Supermarket chains want a machine that meets shoppers at the door, talks with them, leads them to a shelf and shows offers on a touch screen. The buyer fits out shops and installs its own guiding and speech software. It needs a child-sized store guide robot on wheels, with a friendly head that turns and nods and two arms that gesture. It must look finished from all sides, because children will stand next to it and pull at it.

It works indoors among people, on level tiled floors with door strips and access ramps. Staff must be able to stop it without any software. It returns by itself to the buyer's charging dock, which gives 29.4 V at up to 4 A. The dock has two sprung contacts, 85 and 100 mm above the floor, each up to 40 mm wide and standing out 30 mm. A technician changes battery or wheels in the shop with hand tools, without taking the frame apart.

The maker is a small-series machine builder with its own assembly and electronics bench. Its suppliers cast, mould, machine, weld, fold, print, form, spin and extrude metals and plastics.

| Target | Value |
|---|---|
| Yearly volume | 100 |
| Works cost; all tooling | 6,000 euro; 15,000 euro |
| Height | 1.0 to 1.3 m |
| Circle for turning on the spot, head and arms in any position | 600 mm at most |
| Mass | 35 kg at most |
| Running time at 75 W mean draw | 6 h |
| Guiding speed | 0.6 m/s at least |
| Stop from guiding speed, level floor | 250 mm at most |
| Ramp; door strip | 1:12, also held without power; 3 mm |
| Head turn; nod; arm lift forward | 40°; 8°; 50° at least |
| Shopper's hand, without breakage | 150 N; 30 N m on the nod, 21 N m on an arm |

The designer's answer:

**What the shop floor asks**

1. **Loads.** I budget 30 kg, or 294 N. A 1:12 ramp then pulls with 294 × 0.083 = 24 N. The hand's centre hangs 140 mm below the shoulder, so 150 N there makes the 21 N m. These loads size the pieces. They are not loads against which so narrow a robot can stay upright.

**Turning inside its own outline**

2. **Two driven wheels on the middle line, four castors round them.** Driven wheels 150 mm further back would swing the toes, 190 mm ahead of centre, round a circle of more than 2 × (150 + 190) = 680 mm, over the limit. With the wheels in the middle, the head sets the circle, at about 520 mm. Two self-balancing wheels would save the castors but fall over when the stop button cuts the power.

3. **Each wheel is sprung by itself.** At the foot of a 1:12 ramp, with castors touching 105 mm ahead and 135 mm behind, the wheels must drop 105/12 × 135/240 = 4.9 mm. Rigid wheels would hang in the air there. Each axle therefore sits in a milled carrier with two 55 mm long ball bushes on 10 mm hardened posts, with 8 mm of travel down and 4 mm up.
   - A spring is compressed from 47 to 30 mm at 0.58 N/mm and gives 9.9 N. Two springs plus about 28 N of wheel and carrier put 48 N on each tyre.
   - Stiffer springs would grip better but unload the castors, which keep the robot upright when it brakes.

4. **Stopping without software.** The 130 mm hub motors have spring-applied brakes of 1.5 N m. Together they give 2 × 1.5 / 0.065 = 46 N, which holds the ramp's 24 N. From 0.7 m/s, 30 kg stops in 0.16 m, plus 35 mm for 50 ms of delay. At a friction of 0.7 the tyres grip with 67 N. The stop button takes the supply from the drive relay and the brakes directly. Two drop sensors watch the floor 235 mm ahead of the front castors, beyond that stopping distance.

**Keeping a big head over a small foot**

5. **Steel below, aluminium above.** The chassis is 10 mm steel plate, about 3.7 kg, and the battery stands in an opening in it on a 10 mm steel tray. A thin folded chassis would be lighter, but this weight is useful so near the floor. From the deck up, the frame is aluminium, which keeps the total inside 35 kg.

6. **A spine carries the forces, not the skin.** Two 50 × 20 mm uprights stand on a 6 mm deck. A load-bearing shell would need thick walls to hold gear centres and bearings. At the motor pocket, its weakest section, an upright's section modulus is about 4,300 mm³, so 150 N from the front on the crown, 0.55 m higher, makes 83 N m and 9.6 MPa in the pair, against a yield point of about 240. The width is there for bearing bores and motor pockets.

**Joints that children will pull**

| Axis | Needs | Gets |
|---|---|---|
| Wheel | 24 N × 0.065 / 2 = 0.8 N m on the ramp | 4 N m rated; 1.2 m/s top speed |
| Neck turn | head of about 0.1 kg m² × 4 rad/s² = 0.4 N m | 0.8 N m × 80/20 = 3.2 N m, 3 N m rated |
| Nod | head of about 3.9 kg, even 100 mm off axis: 3.8 N m | 5 N m rated |
| Shoulder | arm under 0.3 kg at 140 mm: 0.4 N m | 0.3 N m × 85/17 = 1.5 N m, 1 N m rated |

7. **Neck.** A hollow sleeve turns in two 6807 bearings, 17 mm apart. The 150 N that make 30 N m on the nod put 150 × 0.29 / 0.017 = 2.6 kN on the upper one, against static ratings above 3 kN. Sideways at the crown they make 4.1 kN, so the bearings must be set at least 25 mm apart. A slip ring is not needed for 45° each way; the cables pass through the 25 mm bore with slack. The nod actuator has a brake, so the head does not drop without power. A harder pull turns it back to a 6 mm pin at 21 mm radius, which takes 30 / 0.021 = 1.4 kN.

8. **Shoulders.** The stepper slips when an arm is pulled and finds home again, which saves a clutch. A sideways pull of 21 N m loads the two 6902 bearings, 15 mm apart, with 1.4 kN each; their static rating is about 2.2 kN.

**A smooth skin without expensive moulds**

9. **Six vacuum-formed ABS shells.** Injection moulds for half-metre shells would use up the 15,000 euro several times over. Laminating needs cheap moulds too, but much handwork on each piece. Forming 5 mm sheet leaves a 3 mm wall. It asks for shells split front and rear, with flanks that draw off the mould.

10. **Printed nylon for what changes shape everywhere.** Bezel, arms, screen housing and the ten shell blocks follow curved skin and need no tools. The blocks are pegged and bonded in the front shells and take the rear shells' screws. Wide holes under flanged heads absorb the scatter of forming.

**Power, docking and cables**

11. **Battery.** Seven cells in series suit 29.4 V. The pack's 25.2 V × 20 Ah = 504 Wh gives 6.7 h at 75 W. Two brass strips, 64 mm long and 8 mm high, lie at the dock's contact heights. A diode keeps them dead off the dock.

12. **Leads.** The base harness rises through and behind the deck to the electronics on the spine. Covers over the wheels and hoods over the castor wells keep slack leads off wheels and castors.

**Making**

- Flat and folded metal: laser cut; threads and accurate holes follow in drilling jigs, which cost far less than dies. Only the castor brackets need a small Z-shaped tool, which presses both bends in one stroke: in 6 mm steel they lie too close together for a V-die.
- Uprights, yoke and carriers: milled, for bores in line.
- Shafts, housing, sleeve and hubs: turned. Gears: turned and hobbed.
- Bought: hub motors, castors, gearmotor, steppers, nod actuator, bearings, battery, wheel driver, computers, displays and sensors.

**Assembly and service**

1. Fit bumper, safety edges, castors, posts and dock panel to the chassis.
2. Drop on the carriers, springs and wheel covers.
3. Build deck and uprights as one spine and screw it to the posts.
4. Add shoulder plate, neck, back plate, electronics and head plate.
5. Fit wheels and battery from below; lay the harness while all is open.
6. Close the legs, then the torso, each with its front shell first; fit the arms; the head comes last.

For service, a wheel comes out after two M6 screws and the battery tray after four M5. Their plugs lie behind the rear shells of torso and legs, held by eight M3 screws.

**Check against the brief**

- Volume: met by the choice of processes; 100 a year are two a week, and no piece needs a hard mould.
- Cost and tooling: not costed. Formed shells, printed pieces and laser-cut plates serve both. They must be worked out against 6,000 and 15,000 euro before release.
- Height: met, 1.05 m at the crown and 1.17 m at the antennae, within 1.0 to 1.3 m.
- Finished look: shells and printed covers close all sides; seams and surfaces are to be judged on the first robot.
- Turning circle: met, about 520 mm. The wider foot will set it instead, and must keep within 600 mm with its safety edges.
- Mass: estimated at 30 kg; to be weighed. The wider foot may add 5 kg at most.
- Running time: met by calculation, 6.7 h with a new pack against 6. Below 450 / 504 = 89 % of its capacity it must be changed.
- Guiding speed: met on level floor, 0.7 m/s against 0.6; missed on ramps at 0.4 and at strips at 0.3. Whether that will do is still to be asked of the buyer; if not, it takes stronger brakes, more grip and stronger castor brackets.
- Stop: 195 mm by calculation, 220 mm at 35 kg, against 250; to be tested.
- Ramp: climbing and holding are met by calculation, 46 N against 24 N. At the crest the wheels need 4.9 mm upward and meet their bump stops at 4, so a pair of castors lifts briefly. The stops must become at least 1 mm shorter, with as much more room in the wheel covers.
- Door strip: missed from rest, to be tested when rolling. With 100 N on the front castors, 3 mm asks 54 N from rest, more than the 46 N to which the drive is limited. That limit must rise above 54 N, for which the tyres' 67 N leave room; until then the robot must arrive rolling. The floor sensor is wired to the navigation computer, so the instructions have the buyer's software report each strip that it sees. The motion controller then slows the robot to 0.3 m/s, to spare the castor brackets. Stopped against a strip, it backs off and comes again at 0.3 m/s: that brings 30 × 0.3² / 2 = 1.4 J, and the lift takes 100 × 0.003 = 0.3 J. A strip that goes unseen is hit at 0.7 m/s, where brackets of 4 mm steel may yield. They are therefore folded from 6 mm, which bears (6 / 4)² = 2.25 times the bending moment. As stiffer brackets are also hit harder, they must still be tested on a strip at that speed.
- Head and arms: met, 45°, 10° and 60° against 40°, 8° and 50°.
- Dock: met for the contacts; the strips lie at the contacts' heights, about 20 mm inside the heel, within their reach of 30. Returning by itself to within (64 − 40) / 2 = 12 mm sideways isn't shown, and must be tested with the buyer's software.
- Stop without software: met; the button itself opens the drive relay, and springs close the brakes.
- Service: met, though the rear shells come off to reach the plugs.
- Hand loads: missed, as 150 N sideways on a hand topples the robot. The shoulder bearings hold by calculation, the neck's only once they are further apart; stops, shells, antennae and bonds are to be tested.

Weak spots, and what must change:

- 150 N sideways on a hand makes 62 N m, while the weight over half the foot's width gives at most 294 × 0.195 = 57 N m. The robot falls. The foot must be widened and get anti-tip glides more than 62 / 294 + 0.4 / 12 = 0.24 m from the middle in every direction, which the 600 mm circle allows: to clear a ramp's foot they hang so high that the robot, with its weight's centre taken at 0.4 m, first leans by 1:12. Even the circle's full 0.30 m holds at most 294 × 0.30 / 0.8 = 110 N at the head, so 150 N there still topples it. Even at 35 kg, standing up to that would take 150 × 0.8 / 343 + 0.4 / 12 = 0.38 m: the buyer must be asked for a wider circle or a lower load, and the answer is open. The risk of a fall must be tested and assessed before release, and the charging strips must move out with the heel.
- Braking down a ramp leaves only 22 N, so 0.7 m/s would need about 0.37 m. Ramps are therefore taken slower: the motion controller holds 0.4 m/s there. The instructions have the buyer mark them in the map, and its software report them to the controller, so that the robot has slowed before the slope begins. Should the wider foot bring it to 35 kg, 46 − 343 / 12 = 17 N are left, and it stops in 35 × 0.4² / (2 × 17) + 0.02 = 0.18 m.
- The safety edges lie inside the shell's outline. They feel feet; walls and shins meet the shell first. On the wider foot they must stand out beyond shells and head.

The model that follows has neither the shorter bump stops and the neck bearings further apart, nor the wider foot yet. Its shell, glides, charging strips and safety edges are still to be worked out together, within the 600 mm circle and the reach of the dock's contacts. The robot must not be released without them, because people could be hurt, nor before its castor brackets have passed their test on a door strip.

design.py (build123d, millimetres) builds the pieces and their assembly, and ends with product, the parts list, where each made piece names the folder of its shop programs. Part 1 of 4:

FILE: design.py
"""Store guide robot. It faces -x, and its left side is -y."""

import math
from functools import cache

from build123d import *


UP, DOWN, FRONT, BACK, LEFT, RIGHT = (0, 0, 1), (0, 0, -1), (-1, 0, 0), (1, 0, 0), (0, -1, 0), (0, 1, 0)
SIDES = (-1, 1)  # left, right
PITCH = {3: 0.5, 4: 0.7, 5: 0.8, 6: 1}  # ISO metric coarse threads
CLEAR = {3: 3.4, 4: 4.5, 5: 5.5, 6: 6.6, 8: 9}  # ISO 273 clearance holes
HEAD_SEAT = (6.2, 3.2)  # counterbore for an ISO 4762 M3
FLOAT = {3: 4.5, 4: 5.5}  # wide holes that take up the scatter of formed and bonded pieces, under flanged heads
BEVEL = 0.3  # lead-in of turned shoulders and bores, and the break on cut edges
TIGHT = 0.02  # interference of a bearing's outer ring in its seat (N7)
SLIP = 0.02  # play of a shaft in a bearing's inner ring (f6): it slides in, so no force crosses the balls
CROSS_PIN = (5, 26)  # ISO 8752 spring pin, in drilled holes
PIN_D, PIN_SEAT = 6, 5.98  # ISO 8734 stop pin, and its reamed hole
CLINCH_D = 5.4  # hole for a self-clinching nut M4
TAPPING_BOSS, TAPPING_PILOT = 8, 2.3  # for ISO 7049 screws of 2.9
INSERT_D = {3: 4, 4: 5}  # holes for brass inserts
POWDER_HOLE = 5  # empties a hollow printed piece

# Skin. Each limb is faired through a cage of rows, from the bottom up.
WALL = 3  # formed from 5 mm sheet that is blown to a bubble first, so that the flanks stay thick
LINER = 2.5  # wall of the printed pieces
GLUE = 0.15  # bond line
SEAM = 0.4  # half of the gap between a front and a rear shell
SEAM_DRAFT = {"legs": 0.06}  # the slope at which straight flanks leave the seam
JOINT = 0.3  # gap round a piece that is let into a shell
DIMPLE_D, DIMPLE_DEPTH, PEG_D = 4, 2, 3.8  # two pegs locate a bonded block in dimples that are drilled inside its shell
HEAD_DEPTH = 0.85  # depth over width
HEAD_ROWS = [(603, 60), (619, 130), (659, 202), (722, 250), (800, 264), (870, 247), (935, 204), (985, 148), (1022, 84), (1047, 34), (1050, 5)]  # z, half width
TORSO_ROWS = [(356, 82, 109), (382, 100, 115), (435, 115, 117), (495, 102, 107), (555, 81, 82), (595, 72, 72), (635, 72, 72)]  # z, half depth, half width
ARM_ROWS = [  # z from the shoulder, y of the middle, half depth, half width
    (-172, 151, 3, 3), (-171, 151, 12, 12), (-162, 151, 26, 25), (-140, 151, 34, 32), (-118, 151, 27, 26), (-108, 151, 23, 23),
    (-90, 151, 24, 24), (-55, 144, 24, 25), (-20, 124, 22, 25), (8, 107, 21, 20), (22, 103, 11, 9), (23, 103, 3, 3)]
LEG_ROWS = [  # z, then x and y from between the toes round the right foot to the heel
    (26, -116, 0, -120, 22, -166, 50, -184, 124, -142, 173, -62, 180, 0, 190, 44, 176, 70, 146, 104, 126, 158, 98, 186, 46, 186, 0),
    (58, -122, 0, -126, 22, -186, 48, -202, 130, -154, 187, -62, 192, 0, 203, 46, 189, 74, 152, 106, 128, 163, 100, 196, 48, 196, 0),
    (98, -112, 0, -116, 20, -176, 44, -186, 124, -142, 176, -58, 183, 0, 194, 44, 181, 70, 144, 100, 120, 152, 92, 184, 45, 184, 0),
    (136, -90, 0, -93, 18, -126, 42, -128, 104, -98, 149, -42, 161, 0, 164, 38, 156, 64, 130, 90, 106, 124, 78, 144, 39, 144, 0),
    (158, -60, 0, -60, 22, -61, 50, -60, 86, -47, 118, -22, 134, 0, 136, 26, 134, 54, 122, 75, 98, 88, 67, 93, 34, 93, 0),
    (200, -57, 0, -57, 22, -56, 50, -54, 84, -42, 115, -20, 131, 0, 133, 25, 131, 52, 119, 73, 95, 85, 65, 90, 33, 90, 0),
    (280, -57, 0, -57, 20, -56, 46, -53, 77, -41, 105, -19, 121, 0, 123, 24, 121, 50, 110, 70, 88, 81, 60, 86, 30, 86, 0),
    (382, -49, 0, -49, 17, -48, 38, -44, 63, -34, 84, -16, 97, 0, 99, 20, 97, 42, 88, 59, 70, 70, 48, 75, 24, 75, 0)]
SHELL_Z = {"legs": (40, 371), "torso": (376, 625), "head": (626, 1060)}  # where each pair of shells is trimmed

# Face
EYE_AT, EYE_R = (53, 866), 107  # y and z of the eye's middle
EYE_FLOOR, EYE_WELL, EYE_LAP = 38, 99, 7  # depth and radius of the black well; its flange under the shell
DISPLAY_D, DISPLAY_VIEW, DISPLAY_T, DISPLAY_EARS = 138, 128, 6, 77  # 5 inch round display
SMILE = [(24, 733), (-25, 729), (-70, 738), (-139, 830)]  # y, z
SMILE_W, LAP = 8, 7  # LAP: flange of a piece bonded behind a shell
SOUND_D, SOUND_HOLES = 3, 20  # in the smile
CAMERA_Z, CAMERA_HOLE, CAMERA_DEPTH, CAMERA_SCREWS = 972, 10, 20, 14
CAMERA_RISE, LENS_TIP = 15, (1, 1)  # it looks that far above level; its pinhole lies so far down the hole's slope, and under the skin
ANTENNA_AT, ANTENNA_FOOT, ANTENNA_SEAT, BALL_D = (-14, 80), 18, 24, 56
ANTENNA_BALL = {-1: (-71, -82, 1138), 1: (-71, 84, 1107)}  # the right antenna is the shorter
MIC_X, MIC_Y, MIC_HOLE, MIC_Z, MIC_SCREWS, CAPSULE = -14, (-36, -12, 12, 36), 2, 1018, 45, (6, 3)

# Chest and waist
SCREEN_AT, SCREEN_TILT = (-112, 0, 511), 15
GLASS, SCREEN_BODY, SCREEN_SCREWS, SCREEN_WAY = (170, 126, 2), (162, 108, 9), (37.5, 37.5), 50  # 7 inch touch screen, VESA 75
POD_ROWS = [(0, 181, 137, 0, 8), (18, 185, 141, 2, 12), (50, 168, 138, 14, 26), (84, 112, 112, 30, 40)]  # depth, width, height, rise, corner radius
POD_WINDOW = (110, 100, 504)  # width, height and middle of the opening through which the screen's screws are reached
ARCH_W, ARCH_Z, WAIST_Z = 98, 437, 364  # the arch over the belly panel; underside of the waist
LOOKOUT_Z, LOOKOUT_D, LOOKOUT_L = 380, 12, 20  # the floor sensor, dark in the dark belly panel, looks 26 degrees down
DROP_AT, DROP_SPOT = (-63, 50), (-340, 150)  # x and y of the right drop sensor's port under the belly, and of the spot of floor that it watches
DROP_D, DROP_L, DROP_PORT, DROP_DEPTH = 8, 16, 6, 6  # it lies that deep behind its port
STOP_Z, STOP_CUP, STOP_FLOOR = 494, 54, 86  # emergency stop on the back
VENT, VENT_Y, VENT_Z = (44, 5), 32, (405, 417, 429, 441, 453)

# Legs and feet
SLOT_Z, SLOT = 182, (168, 12)  # the lidar looks out here
WEDGE, WEDGE_TIP = [(46, 40), (27, 92), (0, 130)], 6  # y, z of the dark panel's right edge; radius of its tip
WEDGE_RIM, WEDGE_EDGE = 0.8, 0.4  # rounds on its flange's rim and its face's edge, which run out at a slant between the toes
TOE_SONARS, SIDE_SONAR, SONAR_D = [(104, 81), (127, 81)], (44, 92), 14  # y, z; x, z
HEEL_SONAR = (62, 81)  # y, z
DOCK_Z, DOCK, DOCK_FLOOR = 81, (84, 60), 163  # charging panel in the heel
DOCK_GAP, DOCK_SCREW = 1, (164, 22)  # it stands on the chassis, and the rear shell slides over it
DOCK_SOLE, DOCK_TOE, DOCK_NOTCH = 10, 150, 21.5  # its sole's height, the x to which that reaches against a push on the strips, and its notch for the cliff sensor's nut
STRIP, STRIP_Z, STRIP_SCREWS = (64, 8), (100, 85), 24
TERMINAL_T, TERMINAL_BARREL, TERMINAL_WINDOW = 0.8, (5, 8), (12, 6.6)  # a strip's ring terminal, its barrel's offset and height, and its window in the panel
DOCK_ROW, ROCKER_Y, JACK_Y, BEACON_Y = 65, -22, 26, 12

# Blocks that are bonded in the front shells: limb, x and z of the rear shell's screw
BLOCKS = {"foot": ("legs", 18, 54), "leg": ("legs", 14, 322), "torso": ("torso", 14, 470), "cheek": ("head", 42, 773), "temple": ("head", 42, 917)}
BLOCK_PEGS = {"legs": (-12, 7), "torso": (-12, 7), "head": (-25, 17)}  # x of the pegs' middle, and half their distance
FOOT_SCREW, WING_Y, PAD_T = (14, 162), 76, 6
CHEEK_SCREWS, CHEEK_PAD = [(8, 212), (44, 212)], (-45, 10)  # the pad's front end and thickness
COLLAR_SCREW = (14, 614)  # x and z of the torso shells' screws at the neck

# Base
CHASSIS_Z, CHASSIS_T, BUMPER_T, BUMPER_W = 34, 10, 20, 10
CHASSIS_TOP = CHASSIS_Z + CHASSIS_T
CHASSIS_CORNERS = [(-113, 16, 24), (-174, 66, 55), (-174, 177, 80), (33, 177, 70), (84, 132, 80), (180, 78, 75)]  # x, y, radius
EDGE_LOW, EDGE_SECTION = 16, (8, 16)  # the safety edges round the bumper: underside; depth and height
WHEEL_D, WHEEL_W, WHEEL_Y, DROOP, BUMP = 130, 36, 127, 8, 4  # 5 inch hub motor, and its travel down and up
TYRE_ROUND, TYRE_PLAY, COVER_WALL = 10, 3, 2  # a cover closes each wheel off from the harness
COVER_SCREW, COVER_LUG, COVER_WINDOW = (59, 98), (12, 3), 90  # its lugs' width and height; the length of its window for the carrier
CLIP_D, CLIP_BORE, CLIP_W, CLIP_SLIT, CLIP_ANGLE = 10, 6, 8, 1.5, 45  # the cable clips on its back
AXLE_D, AXLE_FLAT, AXLE_END, AXLE_Z = 15, 6.5, 74, WHEEL_D / 2
CARRIER, CARRIER_Y, AXLE_CAP, CAP_SCREW, CAP_GAP = (100, 26, 58), 93, (40, 25, 8), 14, 0.5
POST_D, POST_X, REAR_POST, POST_SEAT, BUSH_D, BUSH_L = 10, 36, (62, 64), 2, 19, 55  # long ball bushes LM10LUU, which take the overhung wheel's moment
SPRING_WIRE, SPRING_D, SPRING_COILS, SPRING_FREE = 1, 14, 8, 47  # soft: the wheels bear 95 N, and the castors keep two thirds of the weight
DECK_Z, DECK_T = 140, 6
DECK_TOP = DECK_Z + DECK_T
DECK_CORNERS = [(-68, 62, 8), (-46, 104, 10), (46, 104, 10), (86, 64, 12)]
DECK_WAYS, WAY_D = [(-2, 72), (42, 72)], 20  # cable holes
CASTOR_D, CASTOR_W, CASTOR_TRAIL, CASTOR_H, CASTOR_HEAD, CASTOR_WELL, HOOD_RIM, HOOD_ARCH = 50, 18, 15, 66, 36, 82, 1.5, 6
CASTOR_PLACES = [(-120, 106, 275), (120, 50, 135)]  # x, y, and the way that the bracket's foot points
MOUNT_T, MOUNT_W, MOUNT_NOSE, MOUNT_RISER, MOUNT_END, MOUNT_SCREW = 6, 40, 18, 36, 68, (56, 10)  # castor bracket, from the castor's axis
CLIFFS = [(x, s * y) for x, y in ((-156, 67), (-125, 158)) for s in SIDES] + [(152, 0)]  # at the rim: ahead of the front castors, outside them, and astern
BATTERY, BATTERY_X = (160, 96, 80), -10  # 7 x 4 upright 21700 cells under their board
STRAP_T, STRAP_X, STRAP_W, STRAP_SCREW, STRAP_END, FOAM = 1.5, (-50, 40), 16, 60, 67, (80, 3, 2)  # FOAM: length, free and squeezed thickness
TRAY_CORNERS, TRAY_X, TRAY_Y = [(-80, 67, 6), (50, 67, 4), (50, 48, 4), (70, 48, 6)], (-72, 16), 60
CHARGE_GUARD, CHARGE_GUARD_X, CHARGE_GUARD_EARS, EARTH_AT = (26, 50, 15), 68, 30, (108, 104)
LIDAR_X, LIDAR_D, LIDAR_H, LIDAR_PCD = -12, 70, 48, 54
CARRIER_LOW = CHASSIS_TOP + DROOP
CARRIER_TOP = CARRIER_LOW + CARRIER[2]
CASTORS, MOUNT_WAYS = [(x, s * y) for x, y, _ in CASTOR_PLACES for s in SIDES], [s * way for _, _, way in CASTOR_PLACES for s in SIDES]
GUIDE_POSTS = [(x * POST_X, s * CARRIER_Y) for s in SIDES for x in SIDES]
POSTS = GUIDE_POSTS + [(REAR_POST[0], s * REAR_POST[1]) for s in SIDES]
STRAP_SCREWS = [(x, s * STRAP_SCREW) for x in STRAP_X for s in SIDES]
LIDAR_SCREWS = [(LIDAR_PCD / 2 * math.cos(a), LIDAR_PCD / 2 * math.sin(a)) for a in map(math.radians, (0, 120, 240))]

# Spine
UPRIGHT_W, UPRIGHT_T, UPRIGHT_Y, UPRIGHT_TOP, END_SCREW = 50, 20, 48, 600, 15
WINDOW_W, WINDOW_Z, EDGE_Z = 22, [(184, 286), (314, 382), (408, 452)], (170, 300, 395, 465)
BACK_X, BACK_T = UPRIGHT_W / 2, 3
BACK_CORNERS = [(84, 162, 6), (84, 374, 6), (92, 388, 6), (92, 480, 6)]  # y, z, radius
BACK_SLOT = (75, 418, 10, 56)  # y, z, width, length of the sensor cables' slots
BACK_WAY = (370, 72, 10)  # z, length and width of the slot for the computer's cables
DRIVER, DRIVER_Z, DRIVER_SCREWS = (150, 97, 31), 226, (69, 36)  # dual hub motor driver
BOARD_T, BOARD_CORNER, BOARD_HOLE, BOARD_INSET, STANDOFF, STANDOFF_D = 1.6, 3, 3.2, 4.5, 10, 4.2
POWER_BOARD, POWER_Z, MOTION_BOARD, MOTION_Z = (104, 80), 321, (112, 80), 420
POWER_PORTS = {"battery": (-52, -17), "rocker": (-52, 4), "stop": (-52, 19), "wheels": (52, -17), "computer": (52, 4), "head": (52, 19), "link": (0, 40)}
MOTION_PORTS = {
    "left stepper": (-39, 40), "left home": (-28, 40), "yaw motor": (-15, 40), "yaw home": (-2, 40), "pitch": (16, 40), "right stepper": (39, 40),
    "serial": (-30, -40), "sonars": (-18, -40), "link": (0, -40), "charger": (17, -40), "can": (30, -40), "left drop": (-41, -40), "right drop": (41, -40),
    **{f"{side} {name}": (s * 56, v) for side, s in (("left", -1), ("right", 1)) for name, v in (("brake", -14), ("toe cliff", -4), ("flank cliff", 6))},
    "front edge": (-56, -24), "rear cliff": (-56, 16), "battery": (-56, 26), "rear edge": (56, -24), "beacon": (56, 16), "right home": (56, 26)}
SONAR_BOX = (72, 50, 14)  # on the uprights' front
COMPUTER, COMPUTER_Z = (112, 86, 32), 430

# Shoulders
SHOULDER_Z, ARM_POSE, ARM_RANGE = 554, 4, (-20, 60)
ARM_MODULE, ARM_TEETH, ARM_PINION, ARM_GEAR_Y, ARM_GEAR_W = 0.8, 85, 17, 60, 6
STEPPER_Z = SHOULDER_Z - ARM_MODULE * (ARM_TEETH + ARM_PINION) / 2
STEPPER, STEPPER_L, STEPPER_SCREWS, STEPPER_PILOT, STEPPER_WALL = 42.3, 34, 15.5, 22, 8  # NEMA 17
STEPPER_Y = UPRIGHT_Y + UPRIGHT_T / 2 - STEPPER_WALL
SHAFT_D, SHAFT_END, ARM_FACE, ARM_SCREW_X, ARM_SCREW_Y, ARM_SCREW_L, NOTCH_D = 15, 116, 90, 16, 108, 30, 19
ARM_STOP_R, ARM_HOME, ARM_HOME_R, OVERRUN = 27, 115, 21, 5  # the switch lies ARM_HOME degrees from the stop slot's middle
ARM_MIDDLE = sum(ARM_RANGE) / 2
F6902, B6807 = (15, 28, 7, 30.5, 1.5), (35, 47, 7)  # bore, outside, width, flange
SHAFT_SEAT, NECK_SEAT = F6902[1] - TIGHT, B6807[1] - TIGHT
RING_BOSS, SPOT_FACE, END_PLAY = 18.5, (32, 0.5), 0.1  # what bears on an F6902: a boss on its inner ring, a face under its flange

# Neck
PLATE_T, PLATE_R = 4, 66
PLATE_TOP = UPRIGHT_TOP + PLATE_T
YAW_RANGE, YAW_TEETH, YAW_PINION, YAW_GEAR_Z, YAW_GEAR_W = 45, 80, 20, 614, 8  # module 1
YAW_MOTOR_X = (YAW_TEETH + YAW_PINION) / 2
YAW_STOP_R, YAW_HOME, YAW_HOME_R, YAW_MAGNET_R = 33, -48, 36, 35
HOUSING_D, HOUSING_H, HOUSING_PCD, BEARING_PROUD = 64, 22, 56, 2
SLEEVE_Z, SLEEVE_BORE, SLEEVE_PILOT, SLEEVE_FLANGE, COLLAR_D, COLLAR_H = 569, 25, 32, 58, 48, 8
GEARMOTOR_D, GEARMOTOR_L, GEARMOTOR_PILOT, GEARMOTOR_PCD, GEARMOTOR_SHAFT = 32, 78, 18, 26, 20
GUARD_SCREW, GUARD_R, GUARD_TOP, GUARD_HOLE = (38, 45), 86, 660, 80  # a ball about the pitch axis
FLOOR_Z, FLOOR_GAP, FLOOR_SLOPE, FLOOR_RIM = 640, 3, 10, 7  # the head's floor falls away from that ball
FLOOR_SLOTS, FLOOR_RIBS = (99, 24, 14, 4), 3  # slots: radius, count, length, width
YOKE_Z, YOKE_L, YOKE_FOOT, YOKE_W, YOKE_TOP = YAW_GEAR_Z + YAW_GEAR_W, 52, (56, 8), 72, 702  # YOKE_FOOT: width and height
YOKE_FLOOR, YOKE_CHEEK, YOKE_CORNER, YOKE_SCREW = 15, 8, 6, (18, 15)
PIVOT_Z, PITCH_RANGE, PITCH_STOP_R = 672, 10, 21
SERVO_D, SERVO_L, SERVO_PILOT, SERVO_PCD = 52, 48, (35, 3), 44  # the pitch actuator's case; its pilot's diameter and length
OUTPUT, OUTPUT_SPIGOT, OUTPUT_PCD = (28, 4), (10, 3), 19  # its output flange and the spigot on it: diameter, and how far each stands out
HUB_D, HUB_FLANGE, HUB_PILOT, HUB_PCD, BRACKET_W, BRACKET_L, BRACKET_T, BRACKET_SCREWS = 54, 8, 32, 44, 96, 60, 3, (20, 34)
HEAD_PLATE_Z, HEAD_PLATE_T = 745, 3
HEAD_PLATE_TOP = HEAD_PLATE_Z + HEAD_PLATE_T
HEAD_CHANNEL, HEAD_TIPS = (140, 410, 22), (-50, 56, 222)  # width, length and height; front, back and end of the tongues under the cheek blocks
HEAD_WAY, HEAD_WINDOW = (-46, 22), (10, 130, 50)  # cable hole: x, diameter; lightening holes: x, y, diameter
ANDROID, ANDROID_X, SPEAKER, SPEAKER_AT, SPEAKER_EARS = (90, 130, 1.6), 14, (26, 64, 30), (-40, 115), 39


def corners(x, y):
    return [(i * x, j * y) for i in SIDES for j in SIDES]


def around(radius, *angles):
    return [(radius * math.cos(a), radius * math.sin(a)) for a in map(math.radians, angles)]


def board_holes(size):
    return corners(size[0] / 2 - BOARD_INSET, size[1] / 2 - BOARD_INSET)


UPRIGHT_SCREWS = corners(END_SCREW, UPRIGHT_Y)
BACK_SCREWS = [(s * UPRIGHT_Y, z) for z in (EDGE_Z[0], EDGE_Z[1], EDGE_Z[3]) for s in SIDES]
BACK_STANDOFFS = [(y, z + v) for size, z in ((POWER_BOARD, POWER_Z), (MOTION_BOARD, MOTION_Z)) for y, v in board_holes(size)]
WING_SCREWS = [(s * WING_Y, BLOCKS[name][2]) for name in ("leg", "torso") for s in SIDES]
HOUSING_SCREWS = around(HOUSING_PCD / 2, 65, 115, 245, 295)
GEARMOTOR_SCREWS = around(GEARMOTOR_PCD / 2, 45, 135, 225, 315)
SERVO_SCREWS, OUTPUT_SCREWS = (around(pcd / 2, 45, 135, 225, 315) for pcd in (SERVO_PCD, OUTPUT_PCD))
HUB_SCREWS = around(HUB_PCD / 2, 0, 60, 120, 180)
HEAD_STANDOFFS = [(ANDROID_X + x, y) for x, y in board_holes(ANDROID)]
SPEAKER_SCREWS = [(SPEAKER_AT[0], s * SPEAKER_AT[1] + e * SPEAKER_EARS) for s in SIDES for e in SIDES]


# Features. They work on the part that is being built, at its current locations.

def facing(point, way=UP, x=None):
    """A place at point whose z axis looks that way."""
    return Plane(point, x_dir=x, z_dir=way).location


def slab(x0, x1, y0, y1, z0, z1, mode=Mode.ADD):
    with Locations(((x0 + x1) / 2, (y0 + y1) / 2, (z0 + z1) / 2)):
        Box(abs(x1 - x0), abs(y1 - y0), abs(z1 - z0), mode=mode)


def rod(d, z0, z1, mode=Mode.ADD):
    with Locations((0, 0, (z0 + z1) / 2)):
        Cylinder(d / 2, abs(z1 - z0), mode=mode)


def bore(d, z0, z1):
    rod(d, z0, z1, Mode.SUBTRACT)


def tapped(size, depth):
    """A blind thread down from z = 0; its core hole goes three pitches deeper."""
    bore(size, 0, -depth)
    bore(size - PITCH[size], 0, -depth - 3 * PITCH[size])


def pointed(d, depth, mode):
    """A cylinder up z that ends in a drill's point, depth above z = 0."""
    shoulder = depth - 0.3 * d
    rod(d, -2, shoulder, mode)
    with Locations((0, 0, shoulder)):
        Cone(d / 2, 0, 0.3 * d, align=(Align.CENTER, Align.CENTER, Align.MIN), mode=mode)


def stepped(z, steps, hollow=False):
    """The (radius, z) outline of a turned shape that starts at z, from steps of (diameter, end); standing corners are bevelled."""
    points, out = [], -1 if hollow else 1
    for k, (d, end) in enumerate(steps):
        for at, way, other in ((z, 1, k - 1), (end, -1, k + 1)):
            drop = out * (d - steps[other][0]) / 2 if 0 <= other < len(steps) else 1
            points += [(d / 2 - out * BEVEL, at), (d / 2, at + way * BEVEL)][::way] if drop > BEVEL else [(d / 2, at)]
        z = end
    return points


def turned(outside, inside=None):
    """Revolves an outside outline, and a bore if there is one, about z."""
    with BuildSketch(Plane.XZ) as half:
        Polygon(*outside, *(inside[::-1] if inside else [(0, outside[-1][1]), (0, outside[0][1])]), align=None)
    revolve(half.sketch, Axis.Z)


def rounded_outline(half, mirrored=(1, -1)):
    """A symmetric outline from the (x, y, radius) corners of one half."""
    points = half + [(x * mirrored[0], y * mirrored[1], r) for x, y, r in half[::-1]]
    with BuildSketch() as outline:
        Polygon(*[p[:2] for p in points], align=None)
        for x, y, r in points:
            fillet(outline.vertices().sort_by_distance((x, y, 0))[0], r)
    return outline.sketch if outline.face().normal_at().Z > 0 else Sketch([-outline.face()])


def arc_slot(radius, middle, half_angle):
    """The slot that a stop pin runs in."""
    with BuildSketch() as slot:
        SlotArc(Edge.make_circle(radius, start_angle=middle - half_angle, end_angle=middle + half_angle), PIN_D + 1)
    return slot.sketch


def gear_outline(module, teeth, backlash=0.1):
    """Involute teeth of 20 degrees; the middle of one lies on +x."""
    pitch = module * teeth / 2
    base, tip, root = pitch * math.cos(math.radians(20)), pitch + module, pitch - 1.25 * module
    involute = lambda r: math.tan(math.acos(base / r)) - math.acos(base / r)
    half = lambda r: (math.pi / 2 - backlash / module) / teeth + involute(pitch) - involute(max(r, base))
    flank, edges = (max(base, root), pitch, tip), []
    for k in range(teeth):
        at = lambda r, side, k=k: Vector(r, 0).rotate(Axis.Z, 360 * k / teeth + side * math.degrees(half(r)))
        edges += [Edge.make_three_point_arc(*(at(r, side) for r in flank)) for side in SIDES]
        edges += [Edge.make_line(at(tip, -1), at(tip, 1)), Edge.make_line(at(root, 1), at(root, -1, k + 1))]
        edges += [Edge.make_line(at(root, side), at(base, side)) for side in SIDES if base > root]
    return Face(Wire(edges))


# The skin

def fair(rows):
    """Rows at close steps along the smooth curve that the given rows cage."""
    def mix(*parts):
        return tuple(sum(w * r[k] for w, r in parts) for k in range(len(rows[0])))
    for _ in range(2):
        middles = [mix((1 / 2, a), (1 / 2, b)) for a, b in zip(rows, rows[1:])]
        knees = [mix((1 / 8, a), (3 / 4, b), (1 / 8, c)) for a, b, c in zip(rows, rows[1:], rows[2:])] + [rows[-1]]
        rows = [rows[0], *(r for pair in zip(middles, knees) for r in pair)]
    return rows


def oval(z, deep, wide, y=0):
    return [Vector(deep * math.sin(t), y + wide * math.cos(t), z) for t in (k * math.pi / 12 for k in range(24))]


def lobed(z, *xy):
    half = list(zip(xy[::2], xy[1::2]))
    ring = half[6:] + [(x, -y) for x, y in half[-2:0:-1]] + half[:6]
    return [Vector(x, y, z) for x, y in fair(ring[-2:] + ring + ring[:3])[8:8 + 4 * len(ring):2]]


SECTIONS = {
    "head": [oval(z, HEAD_DEPTH * wide, wide) for z, wide in fair(HEAD_ROWS)],
    "torso": [oval(*row) for row in fair(TORSO_ROWS)],
    "legs": [lobed(*row) for row in fair(LEG_ROWS)],
    "arm": [oval(z, deep, wide, y) for z, y, deep, wide in fair(ARM_ROWS)]}


@cache
def skin(limb, depth=0):
    """A limb's outer body, or the body that lies depth under its surface."""
    net, wires = SECTIONS[limb], []
    for i, ring in enumerate(net):
        below, above, n = net[max(i - 1, 0)], net[min(i + 1, len(net) - 1)], len(ring)
        points = [p + (ring[(k + 1) % n] - ring[k - 1]).cross(above[k] - below[k]).normalized() * depth for k, p in enumerate(ring)]
        points = [Vector(p.X if k % (n // 2) else 0, p.Y, p.Z if 0 < i < len(net) - 1 else points[0].Z) for k, p in enumerate(points)]
        halves = points[:n // 2 + 1], points[n // 2:] + points[:1]
        ways = [Vector(half[1].X, -math.copysign(half[1].X * SEAM_DRAFT.get(limb, 0), half[0].Y), 0) for half in halves]
        wires.append(Wire([Edge.make_spline(half, [way, Vector(-way.X, way.Y, 0)], parameters=list(range(len(half))), scale=False) for half, way in zip(halves, ways)]))
    return Solid.make_loft(wires)


@cache
def spot(limb, through, way):
    """The place, with z outward, where a line through that point leaves the skin going that way."""
    point, normal = max(skin(limb).find_intersection_points(Axis(through, way)), key=lambda hit: hit[0].dot(Vector(way)))
    normal *= math.copysign(1, normal.dot(Vector(way)))
    return facing(point, normal, Vector(BACK if way == UP else UP).cross(normal))


def eye():
    return spot("head", (0, *EYE_AT), FRONT)


def camera_spot():
    return spot("head", (0, 0, CAMERA_Z), FRONT)


def lens():
    """The camera's pinhole, with z along its view."""
    tip = (camera_spot() * Pos(0, -LENS_TIP[0], -LENS_TIP[1])).position
    return facing(tip, Vector(FRONT).rotate(Axis.Y, CAMERA_RISE), LEFT)


def lookout_spot():
    return spot("torso", (0, 0, LOOKOUT_Z), FRONT)


def drop_spots():
    """The drop sensors' faces, with z along their view."""
    ports = [Vector(DROP_AT[0], s * DROP_AT[1], WAIST_Z) for s in SIDES]
    return [facing(port, Vector(DROP_SPOT[0], s * DROP_SPOT[1], 0) - port) * Pos(0, 0, -DROP_DEPTH) for s, port in zip(SIDES, ports)]


def antenna_spot(side):
    return spot("head", (ANTENNA_AT[0], side * ANTENNA_AT[1], 0), UP)


def mic_spots():
    return [spot("head", (MIC_X, y, 0), UP) for y in MIC_Y]


def block_spot(name, side):
    limb, x, z = BLOCKS[name]
    return spot(limb, (x, 0, z), (0, side, 0))


def block_spots(limb):
    return [block_spot(name, s) for name, block in BLOCKS.items() if block[0] == limb for s in SIDES]


def peg_pair(limb, middle, reach):
    """Two places on a shell's inner face, that far to either side of a spot and parallel to it."""
    plane = Plane(middle)
    lines = [Axis(plane.origin + s * reach * plane.x_dir, plane.z_dir) for s in SIDES]
    hits = [min((point for point, _ in skin(limb, WALL).find_intersection_points(line)), key=lambda point: (point - line.position).length) for line in lines]
    return [facing(point, plane.z_dir, plane.x_dir) for point in hits]


def peg_middle(name, side):
    limb, _, z = BLOCKS[name]
    return spot(limb, (BLOCK_PEGS[limb][0], 0, z), (0, side, 0))


def block_pegs(name, side):
    limb = BLOCKS[name][0]
    return peg_pair(limb, peg_middle(name, side), BLOCK_PEGS[limb][1])


def camera_pegs():
    return peg_pair("head", camera_spot(), CAMERA_SCREWS)


def dimple_spots(limb):
    blocks = [place for name, block in BLOCKS.items() if block[0] == limb for s in SIDES for place in block_pegs(name, s)]
    return blocks + (camera_pegs() if limb == "head" else [])


def collar_spots(half):
    return [spot("torso", (half * COLLAR_SCREW[0], 0, COLLAR_SCREW[1]), (0, s, 0)) for s in SIDES]


def sonar_spots(half):
    if half < 0:
        return [spot("legs", (0, s * y, z), FRONT) for s in SIDES for y, z in TOE_SONARS]
    flanks = [spot("legs", (SIDE_SONAR[0], 0, SIDE_SONAR[1]), (0, s, 0)) for s in SIDES]
    return flanks + [spot("legs", (0, s * HEEL_SONAR[0], HEEL_SONAR[1]), BACK) for s in SIDES]


SCREEN = Location(SCREEN_AT) * Rot(0, SCREEN_TILT, 0) * facing((0, 0, 0), FRONT, LEFT)


# Openings in the shells, as outlines in y and z

def smile_line():
    with BuildLine() as line:
        lip = ThreePointArc(*SMILE[:3])
        TangentArc(*SMILE[2:], tangent=lip % 1)
    return line.wire()


def smile_outline(width):
    with BuildSketch() as outline:
        SlotArc(smile_line(), width)
    return outline.sketch


def arch_outline(grow=0):
    low = SHELL_Z["torso"][0]
    edge = Edge.make_three_point_arc((-ARCH_W, low), (0, ARCH_Z), (ARCH_W, low))
    with BuildSketch() as outline:
        with Locations(edge.arc_center):
            Circle(edge.radius + grow)
        split(bisect_by=Plane.XZ.offset(20 - low), keep=Keep.BOTTOM)
    return outline.sketch


def wedge_outline(grow=0):
    edge = Edge.make_three_point_arc(*WEDGE)
    with BuildSketch() as outline:
        with Locations((0, WEDGE[0][1] - 20)):
            Rectangle(FAR, FAR, align=(Align.CENTER, Align.MIN))
        for side in SIDES:
            with Locations((side * edge.arc_center.X, edge.arc_center.Y)):
                Circle(edge.radius + grow, mode=Mode.INTERSECT)
        fillet(outline.vertices().sort_by(Axis.Y)[-1], WEDGE_TIP + grow)
    return outline.sketch


def window_outline(width, height, z, radius, grow=0, y=0):
    with BuildSketch() as outline:
        with Locations((y, z)):
            if 2 * radius < height:
                RectangleRounded(width + 2 * grow, height + 2 * grow, radius + grow)
            elif width > height:
                SlotOverall(width + 2 * grow, height + 2 * grow)
            else:
                Circle(radius + grow)
    return outline.sketch


def slot_outline(grow=0):
    return window_outline(*SLOT, SLOT_Z, SLOT[1] / 2, grow)


def dock_outline(grow=0):
    return window_outline(*DOCK, DOCK_Z, 8, grow)


def stop_outline(grow=0):
    return window_outline(STOP_CUP, STOP_CUP, STOP_Z, STOP_CUP / 2, grow)


def vent_outlines():
    return [window_outline(*VENT, z, VENT[1] / 2, y=s * VENT_Y) for z in VENT_Z for s in SIDES]


def along_x(outline, x0, x1, mode=Mode.ADD):
    extrude(Plane.YZ.offset(x0) * outline, abs(x1 - x0), dir=BACK if x1 > x0 else FRONT, mode=mode)


FAR = 300  # beyond any shell


@cache
def half_shell(limb, half):
    """The front (-1) or rear (1) shell of a limb, as formed and trimmed; the front one has dimples, the rear one screw holes."""
    with BuildPart() as shell:
        slab(half * SEAM, half * FAR, -FAR, FAR, *SHELL_Z[limb])
        add(skin(limb), mode=Mode.INTERSECT)
        add(skin(limb, WALL), mode=Mode.SUBTRACT)
        if half < 0:
            with Locations(*dimple_spots(limb)):
                pointed(DIMPLE_D, DIMPLE_DEPTH, Mode.SUBTRACT)
        else:
            with Locations(*block_spots(limb)):
                bore(FLOAT[3], 1, -2 * WALL)
    return shell.part


def layer(limb, outline, x0, x1, outer, inner):
    """What lies between two depths under the skin, within an outline seen along x."""
    with BuildPart() as patch:
        along_x(outline, x0, x1)
        add(skin(limb, outer), mode=Mode.INTERSECT)
        if inner:
            add(skin(limb, inner), mode=Mode.SUBTRACT)
    return patch.part


UNDER, LINED = WALL + GLUE, WALL + GLUE + LINER  # depths of a bonded piece's two faces


# Shells

def make_head_front():
    with BuildPart() as shell:
        add(half_shell("head", -1))
        with Locations(eye()):
            bore(2 * EYE_R, 10, -60)
        along_x(smile_outline(SMILE_W), 0, -FAR, Mode.SUBTRACT)
        for d, places in ((CAMERA_HOLE, [camera_spot()]), (ANTENNA_FOOT + 0.5, map(antenna_spot, SIDES)), (MIC_HOLE, mic_spots())):
            with Locations(*places):
                bore(d, 2, -2 * WALL)
    return shell.part


def make_head_rear():
    with BuildPart() as shell:
        add(half_shell("head", 1))
    return shell.part


def torso_shell(half, openings):
    with BuildPart() as shell:
        add(half_shell("torso", half))
        for outline in openings:
            along_x(outline, 0, half * FAR, Mode.SUBTRACT)
        with Locations(facing((0, 0, SHOULDER_Z), RIGHT, UP)):
            bore(NOTCH_D, -FAR, FAR)
        with Locations(*collar_spots(half)):
            bore(FLOAT[3], 1, -2 * WALL)
    return shell.part


def make_torso_front():
    return torso_shell(-1, [arch_outline(), window_outline(*POD_WINDOW, 12)])


def make_torso_rear():
    return torso_shell(1, [stop_outline(), *vent_outlines()])


def leg_shell(half, openings):
    with BuildPart() as shell:
        add(half_shell("legs", half))
        for outline in openings:
            along_x(outline, 0, half * FAR, Mode.SUBTRACT)
        with Locations(*sonar_spots(half)):
            bore(SONAR_D + 0.2, 2, -2 * WALL)
    return shell.part


def make_legs_front():
    return leg_shell(-1, [slot_outline(), wedge_outline()])


def make_legs_rear():
    return leg_shell(1, [dock_outline()])


def head_at_eye(depth):
    """The head's body about the eye's own origin."""
    return skin("head", depth).transform_shape(Matrix(eye().inverse().wrapped.Transformation()))


def make_eye_window():
    with BuildPart() as window:
        rod(2 * (EYE_R - JOINT), 10, -60)
        add(head_at_eye(0), mode=Mode.INTERSECT)
        add(head_at_eye(WALL), mode=Mode.SUBTRACT)
    return window.part


# Printed pieces of the head

DISPLAY_SCREWS = around(DISPLAY_EARS, 90, 210, 330)
CAPSULE_FACE = UNDER + 0.2  # depth of a microphone's face under the skin


def make_eye_bezel():
    back = -EYE_FLOOR - LINER
    with BuildPart() as bezel:
        rod(2 * (EYE_R + EYE_LAP), 0, -60)
        add(head_at_eye(LINED), mode=Mode.SUBTRACT)
        rod(2 * (EYE_WELL + LINER), 0, back)
        add(head_at_eye(UNDER), mode=Mode.INTERSECT)
        bore(2 * EYE_WELL, 0, -EYE_FLOOR)
        bore(DISPLAY_VIEW, 0, back)
        with Locations(*DISPLAY_SCREWS):
            rod(TAPPING_BOSS, back, back - DISPLAY_T)
            bore(TAPPING_PILOT, back + 1, back - DISPLAY_T)
    return bezel.part


def make_mouth():
    with BuildPart() as mouth:
        add(layer("head", smile_outline(SMILE_W + 2 * LAP), 0, -FAR, UNDER, 0))
        add(layer("head", smile_outline(SMILE_W - 2 * JOINT), 0, -FAR, 0.5, 0))
        add(skin("head", LINED + 1), mode=Mode.SUBTRACT)
        with Locations(*[facing(Plane.YZ.from_local_coords(smile_line() @ ((k + 0.5) / SOUND_HOLES)), FRONT) for k in range(SOUND_HOLES)]):
            bore(SOUND_D, 0, FAR)
    return mouth.part


def make_camera_holder():
    """A wedge under the sloping forehead, which aims the camera at the shoppers' faces."""
    with BuildPart() as holder:
        with Locations(lens()):
            slab(-CAMERA_SCREWS - 5, CAMERA_SCREWS + 5, -10, 10, CAMERA_DEPTH, -CAMERA_DEPTH)
            bore(15, CAMERA_DEPTH, -CAMERA_DEPTH)
            with Locations(*[(s * CAMERA_SCREWS, 0) for s in SIDES]):
                bore(TAPPING_PILOT, 10 - CAMERA_DEPTH, -CAMERA_DEPTH)
        add(skin("head", UNDER), mode=Mode.INTERSECT)
        with Locations(*camera_pegs()):
            pointed(PEG_D, DIMPLE_DEPTH - GLUE, Mode.ADD)
    return holder.part


def make_crown_bridge():
    """It carries both antennae, holds each microphone right behind its hole, and laps behind the seam."""
    with BuildPart() as bridge:
        slab(ANTENNA_AT[0] - 18, 12, -ANTENNA_AT[1] - 18, ANTENNA_AT[1] + 18, MIC_Z - 30, FAR + MIC_Z)
        add(skin("head", LINED), mode=Mode.SUBTRACT)
        with Locations(*map(antenna_spot, SIDES)):
            rod(ANTENNA_FOOT + 7, 0, -ANTENNA_SEAT - 3)
        with Locations(*[(MIC_X, s * MIC_SCREWS, MIC_Z) for s in SIDES]):
            rod(TAPPING_BOSS, 0, 30)
            bore(TAPPING_PILOT, 0, 9)
        with Locations(*mic_spots()):
            rod(CAPSULE[0] + 4, 0, -CAPSULE_FACE - CAPSULE[1])
        add(skin("head", UNDER), mode=Mode.INTERSECT)
        for side in SIDES:
            with Locations(antenna_spot(side)):
                add(antenna_foot(0.25), mode=Mode.SUBTRACT)
                bore(CLEAR[4], 0, -ANTENNA_SEAT - 3)
        with Locations(*mic_spots()):
            bore(CAPSULE[0] + 2 * GLUE, 0, -CAPSULE_FACE - CAPSULE[1] - 1)
    return bridge.part


def antenna_foot(play=0):
    """A round foot whose flat sets the antenna's way."""
    with BuildPart() as foot:
        rod(ANTENNA_FOOT + 2 * play, 0, -ANTENNA_SEAT)
        slab(ANTENNA_FOOT / 2 - 2 + play, ANTENNA_FOOT, -ANTENNA_FOOT, ANTENNA_FOOT, -6.5 - play, -ANTENNA_SEAT, Mode.SUBTRACT)
    return foot.part


def make_antenna(side):
    root, ball = Plane(antenna_spot(side)), Vector(ANTENNA_BALL[side])
    rise = ball.Z - root.origin.Z
    stem = Edge.make_bezier(root.origin, root.origin + root.z_dir * 16, root.origin + Vector(6, 0, 0.55 * rise), ball + Vector(44, 0, -0.08 * rise), ball + Vector(18, 0, 2))
    sections = [root] + [Plane(stem @ (k / 8), x_dir=root.x_dir - (stem % (k / 8)) * root.x_dir.dot(stem % (k / 8)), z_dir=stem % (k / 8)) for k in range(1, 9)]
    with BuildPart() as antenna:
        for k, plane in enumerate(sections):
            with BuildSketch(plane):
                Circle(ANTENNA_FOOT / 2 - 0.15 * k)
        loft()
        with Locations(root.location):
            add(antenna_foot())
            bore(INSERT_D[4], -ANTENNA_SEAT, 10 - ANTENNA_SEAT)
        with Locations(ball):
            Sphere(BALL_D / 2)
            Sphere(BALL_D / 2 - LINER, mode=Mode.SUBTRACT)
            bore(POWDER_HOLE, 0, -BALL_D / 2 - 1)
    return antenna.part


# Printed pieces of torso and legs

def pod_body(wall):
    with BuildPart() as pod:
        for depth, width, height, rise, radius in POD_ROWS:
            with BuildSketch(Plane(SCREEN).offset(-depth)):
                with Locations((0, rise)):
                    RectangleRounded(width - 2 * wall, height - 2 * wall, radius - wall)
        loft()
    return pod.part


def make_screen_housing():
    seat = -GLASS[2] - SCREEN_BODY[2]
    with BuildPart() as housing:
        add(pod_body(0))
        with BuildPart(mode=Mode.SUBTRACT):
            add(pod_body(LINER + 1))
            with Locations(SCREEN):
                slab(-FAR, FAR, -FAR, FAR, 1, seat - 3, Mode.SUBTRACT)
        with BuildSketch(Plane(SCREEN)):
            RectangleRounded(GLASS[0] + 2 * JOINT, GLASS[1] + 2 * JOINT, 3)
        extrude(amount=seat, mode=Mode.SUBTRACT)
        with Locations(SCREEN):
            slab(-SCREEN_WAY / 2, SCREEN_WAY / 2, -SCREEN_WAY / 2, SCREEN_WAY / 2, 0, seat - 4, Mode.SUBTRACT)
            with Locations(*corners(*SCREEN_SCREWS)):
                bore(CLEAR[4], 0, seat - 4)
        add(skin("torso", -GLUE), mode=Mode.SUBTRACT)
    return housing.part


def waist_half(half, outline, floor):
    """The dark bowl between torso and legs; its rim is bonded under the torso shell."""
    with BuildPart() as waist:
        add(layer("torso", outline, half * SEAM, half * FAR, UNDER, 0))
        slab(-FAR, FAR, -FAR, FAR, 0, WAIST_Z, Mode.SUBTRACT)
        with BuildPart(mode=Mode.SUBTRACT):
            slab(-FAR, FAR, -FAR, FAR, WAIST_Z + floor, ARCH_Z + 30)
            add(skin("torso", LINED), mode=Mode.INTERSECT)
        add(skin("legs", -0.6), mode=Mode.SUBTRACT)
    return waist.part


def belt_outline():
    return window_outline(FAR, 40, SHELL_Z["torso"][0] - 10, 1)


def make_belly_panel():
    with BuildPart() as panel:
        add(waist_half(-1, belt_outline() + arch_outline(LAP), LINER))
        with Locations(lookout_spot()):
            rod(LOOKOUT_D + 2 * LINER, -UNDER - 1.5, -UNDER - 12)
            bore(LOOKOUT_D + 2 * GLUE, 0, -UNDER - 12)
        with Locations(*drop_spots()):
            rod(DROP_D + 2 * LINER, DROP_DEPTH + 2, -DROP_L / 2)
            bore(DROP_D + 2 * GLUE, 0, -DROP_L / 2)
            bore(DROP_PORT, 0, 2 * DROP_DEPTH)
        slab(-FAR, FAR, -FAR, FAR, 0, WAIST_Z, Mode.SUBTRACT)
    return panel.part


def make_belt():
    return waist_half(1, belt_outline(), 2 * WALL)


def make_wedge():
    with BuildPart() as wedge:
        for grow, depth, radius in ((LAP, UNDER, WEDGE_RIM), (-JOINT, 0, WEDGE_EDGE)):
            with BuildPart() as step:
                add(layer("legs", wedge_outline(grow), 0, -FAR, depth, 0))
                fillet(step.edges().filter_by(GeomType.BSPLINE).sort_by(Axis.Z)[1:], radius)
        add(skin("legs", LINED), mode=Mode.SUBTRACT)
        slab(-FAR, FAR, -FAR, FAR, 0, CHASSIS_TOP + 0.5, Mode.SUBTRACT)
    return wedge.part


def make_lidar_throat():
    """A lug in each round end of the slot locates it."""
    with BuildPart() as throat:
        add(layer("legs", slot_outline(4), -BACK_X - 2, -FAR, UNDER, 0))
        add(layer("legs", slot_outline(-JOINT), -BACK_X - 2, -FAR, WALL / 2, 0))
        slab(0, -FAR, LINER - SLOT[0] / 2, SLOT[0] / 2 - LINER, SLOT_Z - SLOT[1] / 2, SLOT_Z + SLOT[1] / 2, Mode.SUBTRACT)
        with Locations((LIDAR_X, 0, SLOT_Z)):
            bore(LIDAR_D + 4, -20, 20)
    return throat.part


def cup(limb, outline, floor, gap=JOINT, behind=GLUE):
    """A recess with a flat floor, let into a rear shell; its flange lies behind the shell."""
    with BuildPart() as recess:
        add(layer(limb, outline(LAP), SEAM, FAR, WALL + behind, WALL + behind + LINER))
        add(layer(limb, outline(-gap), floor, FAR, 0, 0))
        along_x(outline(JOINT - gap - LINER), floor + 2, FAR, Mode.SUBTRACT)
    return recess.part


def make_stop_cup():
    with BuildPart() as part:
        add(cup("torso", stop_outline, STOP_FLOOR))
        with Locations(facing((STOP_FLOOR, 0, STOP_Z), BACK)):
            bore(22.4, 0, 2)  # IEC 60947-5-1 panel hole of 22
    return part.part


DOCK_SCREWS = [(DOCK_SCREW[0], s * DOCK_SCREW[1]) for s in SIDES]


def make_dock_panel():
    """A sole under its whole width carries the side walls. Behind each strip a window lets the terminal lie on the brass, so that no nylon is in that joint."""
    sole, (long, high) = window_outline(DOCK[0] - 2 * DOCK_GAP, DOCK_SOLE, CHASSIS_TOP + DOCK_SOLE / 2, 1), TERMINAL_WINDOW
    with BuildPart() as panel:
        add(cup("legs", dock_outline, DOCK_FLOOR, DOCK_GAP, DOCK_GAP))
        slab(-FAR, FAR, -FAR, FAR, 0, CHASSIS_TOP + 0.5, Mode.SUBTRACT)
        add(layer("legs", sole, DOCK_TOE, FAR, WALL + DOCK_GAP + LINER / 2, 0))
        with Locations((0, 0, CHASSIS_TOP)):
            with Locations(*CASTORS[2:]):
                bore(CASTOR_WELL + 2 * (HOOD_RIM + DOCK_GAP), 0, DOCK_SOLE)
            with Locations(CLIFFS[4]):
                bore(DOCK_NOTCH, 0, DOCK_SOLE)
            with Locations(*DOCK_SCREWS):
                bore(INSERT_D[3], 0, 8)
        with Locations(facing((DOCK_FLOOR, 0, 0), BACK, RIGHT)):
            with Locations(*[(s * STRIP_SCREWS, z) for z in STRIP_Z for s in SIDES]):
                bore(CLEAR[3], 0, 2)
            with Locations(*[(0, z) for z in STRIP_Z]):
                slab(-long / 2, long / 2, -high / 2, high / 2, 0, 2, Mode.SUBTRACT)
            with Locations((ROCKER_Y, DOCK_ROW)):
                slab(-9.55, 9.55, -6.4, 6.4, 0, 2, Mode.SUBTRACT)
            for y, d in ((JACK_Y, 8.3), (BEACON_Y, 5.2)):
                with Locations((y, DOCK_ROW)):
                    bore(d, 0, 2)
    return panel.part

def make_shell_block(name, side):
    """Pegged and bonded in a front shell, it reaches behind the seam, where an insert takes the rear shell's screw"""
    limb, x, z = BLOCKS[name]
    low, high = {"foot": CHASSIS_TOP, "cheek": HEAD_PLATE_TOP}.get(name, z - 9), z + 9
    back, out = BACK_X if name in ("leg", "torso") else x + 10, side * FAR
    with BuildPart() as block:
        slab(-50 if limb == "head" else -24, back, side * 60, out, low, high)
        add(skin(limb, WALL + 11), mode=Mode.SUBTRACT)
        if name in ("leg", "torso"):
            slab(back - 14, back, side * (WING_Y - 6), out, low + 2, high - 2)
            with Locations(facing((back, side * WING_Y, z), BACK)):
                bore(INSERT_D[4], 0, -10)
        elif name != "temple":
            screws, (front, thick) = ([FOOT_SCREW], (2, PAD_T)) if name == "foot" else (CHEEK_SCREWS, CHEEK_PAD)
            slab(front, back - 1, side * (screws[0][1] - 7), out, low, low + thick)
            with Locations(*[(u, side * v, low) for u, v in screws]):
                bore(FLOAT[4], 0, thick)
        add(skin(limb, UNDER), mode=Mode.INTERSECT)
        with Locations(*block_pegs(name, side)):
            pointed(PEG_D, DIMPLE_DEPTH - GLUE, Mode.ADD)
        with Locations(block_spot(name, side)):
            bore(INSERT_D[3], 0, -WALL - 9)
    return block.part


def make_gear_guard():
    """One half of the ball that closes the neck over its gears; a torso shell is screwed to it"""
    outer, neck_top, (x, y) = TORSO_ROWS[-1][1] - UNDER - 0.1, SHELL_Z["torso"][1] + 1, GUARD_SCREW
    with BuildPart() as guard:
        rod(2 * outer, PLATE_TOP, neck_top)
        bore(2 * (outer - LINER), PLATE_TOP, neck_top)
        for side in SIDES:
            slab(-COLLAR_SCREW[0] - 7, 7 - COLLAR_SCREW[0], side * (outer - 13), side * outer, PLATE_TOP, COLLAR_SCREW[1] + 5)
            slab(-x - 6, 6 - x, side * (y - 5), side * outer, PLATE_TOP, PLATE_TOP + PAD_T)
        rod(2 * outer, PLATE_TOP, neck_top, Mode.INTERSECT)
        with BuildSketch(Plane.XZ) as bowl:
            with Locations((0, PIVOT_Z)):
                Circle(GUARD_R)
                Circle(GUARD_R - LINER, mode=Mode.SUBTRACT)
            with Locations((0, neck_top)):
                Rectangle(outer + LINER, LINER, align=(Align.MIN, Align.MIN))
            with Locations((GUARD_HOLE / 2, neck_top)):
                Rectangle(FAR, GUARD_TOP - neck_top, align=(Align.MIN, Align.MIN), mode=Mode.INTERSECT)
        revolve(bowl.sketch, Axis.Z)
        slab(-SEAM, FAR, -FAR, FAR, PLATE_TOP, GUARD_TOP, Mode.SUBTRACT)
        with Locations(*[(-x, side * y) for side in SIDES]):
            bore(CLEAR[3], PLATE_TOP, GUARD_TOP)
            bore(7, PLATE_TOP + PAD_T, neck_top + LINER)
        with Locations(*collar_spots(-1)):
            bore(INSERT_D[3], 0, -WALL - 9)
    return guard.part


def floor_cone(low, high):
    """What lies between two heights above the underside of the head's floor."""
    fall = (FAR - GUARD_R) * math.tan(math.radians(FLOOR_SLOPE))
    with BuildPart() as cone:
        turned([(FAR, FLOOR_Z + low - fall), (FAR, FLOOR_Z + high - fall)], [(GUARD_R / 2, FLOOR_Z + z + fall * GUARD_R / 2 / (FAR - GUARD_R)) for z in (low, high)])
    return cone.part


def make_head_floor():
    """One half of the floor that keeps fingers out of the head; its slots pass air and sound"""
    radius, count, *slot = FLOOR_SLOTS
    with BuildPart() as floor:
        add(floor_cone(0, FLOOR_RIM))
        slab(-SEAM, FAR, -FAR, FAR, 0, PIVOT_Z, Mode.SUBTRACT)
        add(skin("head", UNDER), mode=Mode.INTERSECT)
        with BuildPart(mode=Mode.SUBTRACT):
            add(floor_cone(LINER, 2 * FLOOR_RIM))
            add(skin("head", LINED), mode=Mode.INTERSECT)
            bore(2 * (GUARD_R + FLOOR_GAP), 0, PIVOT_Z)
            with PolarLocations(0, FLOOR_RIBS, 135, 90, endpoint=True):
                slab(0, FAR, -1, 1, 0, PIVOT_Z, Mode.SUBTRACT)
        with Locations((0, 0, PIVOT_Z)):
            Sphere(GUARD_R + FLOOR_GAP, mode=Mode.SUBTRACT)
        with BuildSketch(Plane.XY.offset(PIVOT_Z)):
            with PolarLocations(radius, count, 90 + 90 / count, 180):
                SlotOverall(*slot)
        extrude(amount=-FAR, mode=Mode.SUBTRACT)
    return floor.part


def make_arm(side):
    """It hangs from the shoulder's axis. A screw from behind goes through the shaft, and its tip bears in the front wall."""
    with BuildPart() as arm:
        add(skin("arm"))
        with BuildPart(mode=Mode.SUBTRACT):
            slab(-FAR, FAR, 0, FAR, ARM_ROWS[0][0] + 6, -16)
            add(skin("arm", LINER), mode=Mode.INTERSECT)
        slab(-FAR, FAR, 0, ARM_FACE, -FAR, FAR, Mode.SUBTRACT)
        with Locations(facing((0, 0, 0), RIGHT, UP)):
            bore(SHAFT_D + 0.3, 0, SHAFT_END)
        with Locations(facing((ARM_SCREW_X, ARM_SCREW_Y, 0), BACK)):
            bore(5.3, 0, -ARM_SCREW_L - 0.8)
            bore(10.2, 0, 30)
        with Locations((0, SHAFT_END - 3, 0)):
            bore(POWDER_HOLE, 0, -20)
    return arm.part if side > 0 else mirror(arm.part, Plane.XZ)



WHEEL_WELL = (WHEEL_D + 2, WHEEL_W + 2 * TYRE_PLAY, 14)  # length, width, corner radius
COVER_SCREWS, COVER_RISE, COVER_R = corners(*COVER_SCREW), AXLE_Z + BUMP - CHASSIS_TOP, WHEEL_D / 2 + TYRE_PLAY
CLIPS = [(x, COVER_RISE + z) for x, z in around(COVER_R + 0.5 + CLIP_D / 2, 90 + CLIP_ANGLE, 90 - CLIP_ANGLE)]  # x and z
POST_L, POST_THREAD = DECK_Z - CHASSIS_TOP + 2 * POST_SEAT, 14
BUMP_D, BUMP_L, BUMP_THREAD = 14, DECK_Z - CARRIER_TOP - BUMP, 12
STRAP_H, BATTERY_PLAY, CAP_THREAD = BATTERY[2] + FOAM[2] + STRAP_T, 1.5, 14
TRAY_SCREWS, CAP_SCREWS = [(x, s * TRAY_Y) for x in TRAY_X for s in SIDES], [(s * CAP_SCREW, 0) for s in SIDES]
CHARGE_GUARD_SCREWS = [(CHARGE_GUARD_X, s * CHARGE_GUARD_EARS) for s in SIDES]
CLIFF_D, HOME_D, HOME_L = 12, 6, 24  # barrel sensors, M12 x 1 and M6 x 0.5
CLIFF_NUT, HOME_NUT = (CLIFF_D, 17, 4), (HOME_D, 9, 2.5)  # their lock nuts: thread, across flats, height
FOOT_SCREWS = [(FOOT_SCREW[0], s * FOOT_SCREW[1]) for s in SIDES]
MOUNTS = [Pos(x, y, CHASSIS_TOP) * Rot(0, 0, way) for (x, y), way in zip(CASTORS, MOUNT_WAYS)]
MOUNT_HOLES = [(MOUNT_SCREW[0], s * MOUNT_SCREW[1]) for s in SIDES]
MOUNT_SCREWS = [tuple((place * Pos(*hole)).position)[:2] for place in MOUNTS for hole in MOUNT_HOLES]
CHASSIS_HOLES, CHASSIS_THREADS = [(CLEAR[6], POSTS), (FLOAT[3], DOCK_SCREWS)], [(5, TRAY_SCREWS + MOUNT_SCREWS), (4, FOOT_SCREWS + COVER_SCREWS + [EARTH_AT])]
CHASSIS_MOUTHS = [(size, [centre for centre in centres if centre not in TRAY_SCREWS]) for size, centres in CHASSIS_THREADS]  # threads that lie open underneath
BUMP_SCREWS = [(0, s * CARRIER_Y) for s in SIDES]
DECK_HOLES, DECK_THREADS = [(x, s * y) for x, y in DECK_WAYS for s in SIDES], [(3, CHARGE_GUARD_SCREWS)]


def plate(outline, thickness, *holes):
    """A flat piece with groups of (diameter, centres)."""
    with BuildPart() as part:
        with BuildSketch():
            add(outline)
            for d, centres in holes:
                with Locations(*centres):
                    Circle(d / 2, mode=Mode.SUBTRACT)
        extrude(amount=thickness)
    return part.part


def chassis_outline():
    """Each wheel with its axle, and the battery with its straps, come out through it downward. The castors swivel in it."""
    with BuildSketch() as outline:
        add(rounded_outline(CHASSIS_CORNERS))
        with Locations(*[(0, s * WHEEL_Y) for s in SIDES]):
            RectangleRounded(*WHEEL_WELL, mode=Mode.SUBTRACT)
        with Locations(*[(0, s * (AXLE_END - 1 + WHEEL_Y) / 2) for s in SIDES]):
            RectangleRounded(AXLE_CAP[0] + 3, WHEEL_Y - AXLE_END + 1, 3, mode=Mode.SUBTRACT)
        with Locations((BATTERY_X, 0)):
            RectangleRounded(BATTERY[0] + 2 * BATTERY_PLAY, BATTERY[1] + 2 * BATTERY_PLAY, 3, mode=Mode.SUBTRACT)
        with Locations(*[(x, 0) for x in STRAP_X]):
            RectangleRounded(STRAP_W + 2 * BATTERY_PLAY, 2 * (STRAP_END + BATTERY_PLAY), 3, mode=Mode.SUBTRACT)
        with Locations(*CASTORS):
            Circle(CASTOR_WELL / 2, mode=Mode.SUBTRACT)
    return outline.sketch


def make_chassis():
    """Its cut edges and its open threads' mouths are broken: hands reach them when the battery or a wheel is changed."""
    with BuildPart() as chassis:
        extrude(chassis_outline(), CHASSIS_T)
        chamfer(chassis.edges().filter_by(Plane.XY), BEVEL)
        for d, centres in ((CLIFF_D, CLIFFS), *CHASSIS_HOLES, *CHASSIS_THREADS):
            with Locations(*centres):
                bore(d, 0, CHASSIS_T)
        for size, centres in CHASSIS_MOUTHS:
            with Locations(*centres):
                Cone(size / 2 + BEVEL, size / 2, BEVEL, align=(Align.CENTER, Align.CENTER, Align.MIN), mode=Mode.SUBTRACT)
        with Locations(*POSTS):
            bore(POST_D, CHASSIS_T - POST_SEAT, CHASSIS_T)
    return chassis.part


def make_castor_bracket():
    """It reaches up and over the castor's well, so that a large castor fits under a low chassis."""
    top, riser, t = CASTOR_H - CHASSIS_TOP + MOUNT_T / 2, MOUNT_RISER + MOUNT_T / 2, MOUNT_T
    with BuildPart() as bracket:
        add(folded([(-2 * MOUNT_NOSE, top), (riser, top), (riser, t / 2), (2 * MOUNT_END, t / 2)], t, Plane.XZ, MOUNT_W))
        slab(-MOUNT_NOSE, MOUNT_END, -FAR, FAR, -1, FAR, Mode.INTERSECT)
        bore(CLEAR[8], 0, FAR)
        with Locations(*MOUNT_HOLES):
            bore(CLEAR[5], 0, t)
    return bracket.part


def make_castor_hood():
    """A cone over a castor's well, which keeps leads off the castor; the bracket closes its top and its notch. Below the notch its wall is opened to the bracket's width, and ends blunt."""
    wall, lip, rim = COVER_WALL, CASTOR_WELL / 2 - JOINT, CASTOR_WELL / 2 + HOOD_RIM
    top, neck, mouth, notch = CASTOR_H - CHASSIS_TOP - JOINT, CASTOR_HEAD / 2 + 1, lip - wall, MOUNT_W / 2 + JOINT
    with BuildPart() as hood:
        turned([(lip, -wall), (lip, 0), (rim, 0), (rim, wall), (rim + wall - top, top)], [(mouth, -wall), (mouth, top + neck - mouth), (neck, top)])
        slab(MOUNT_RISER - JOINT, FAR, -notch, notch, -wall, top, Mode.SUBTRACT)
        slab(0, FAR, -notch, notch, -wall, HOOD_ARCH, Mode.SUBTRACT)
    return hood.part
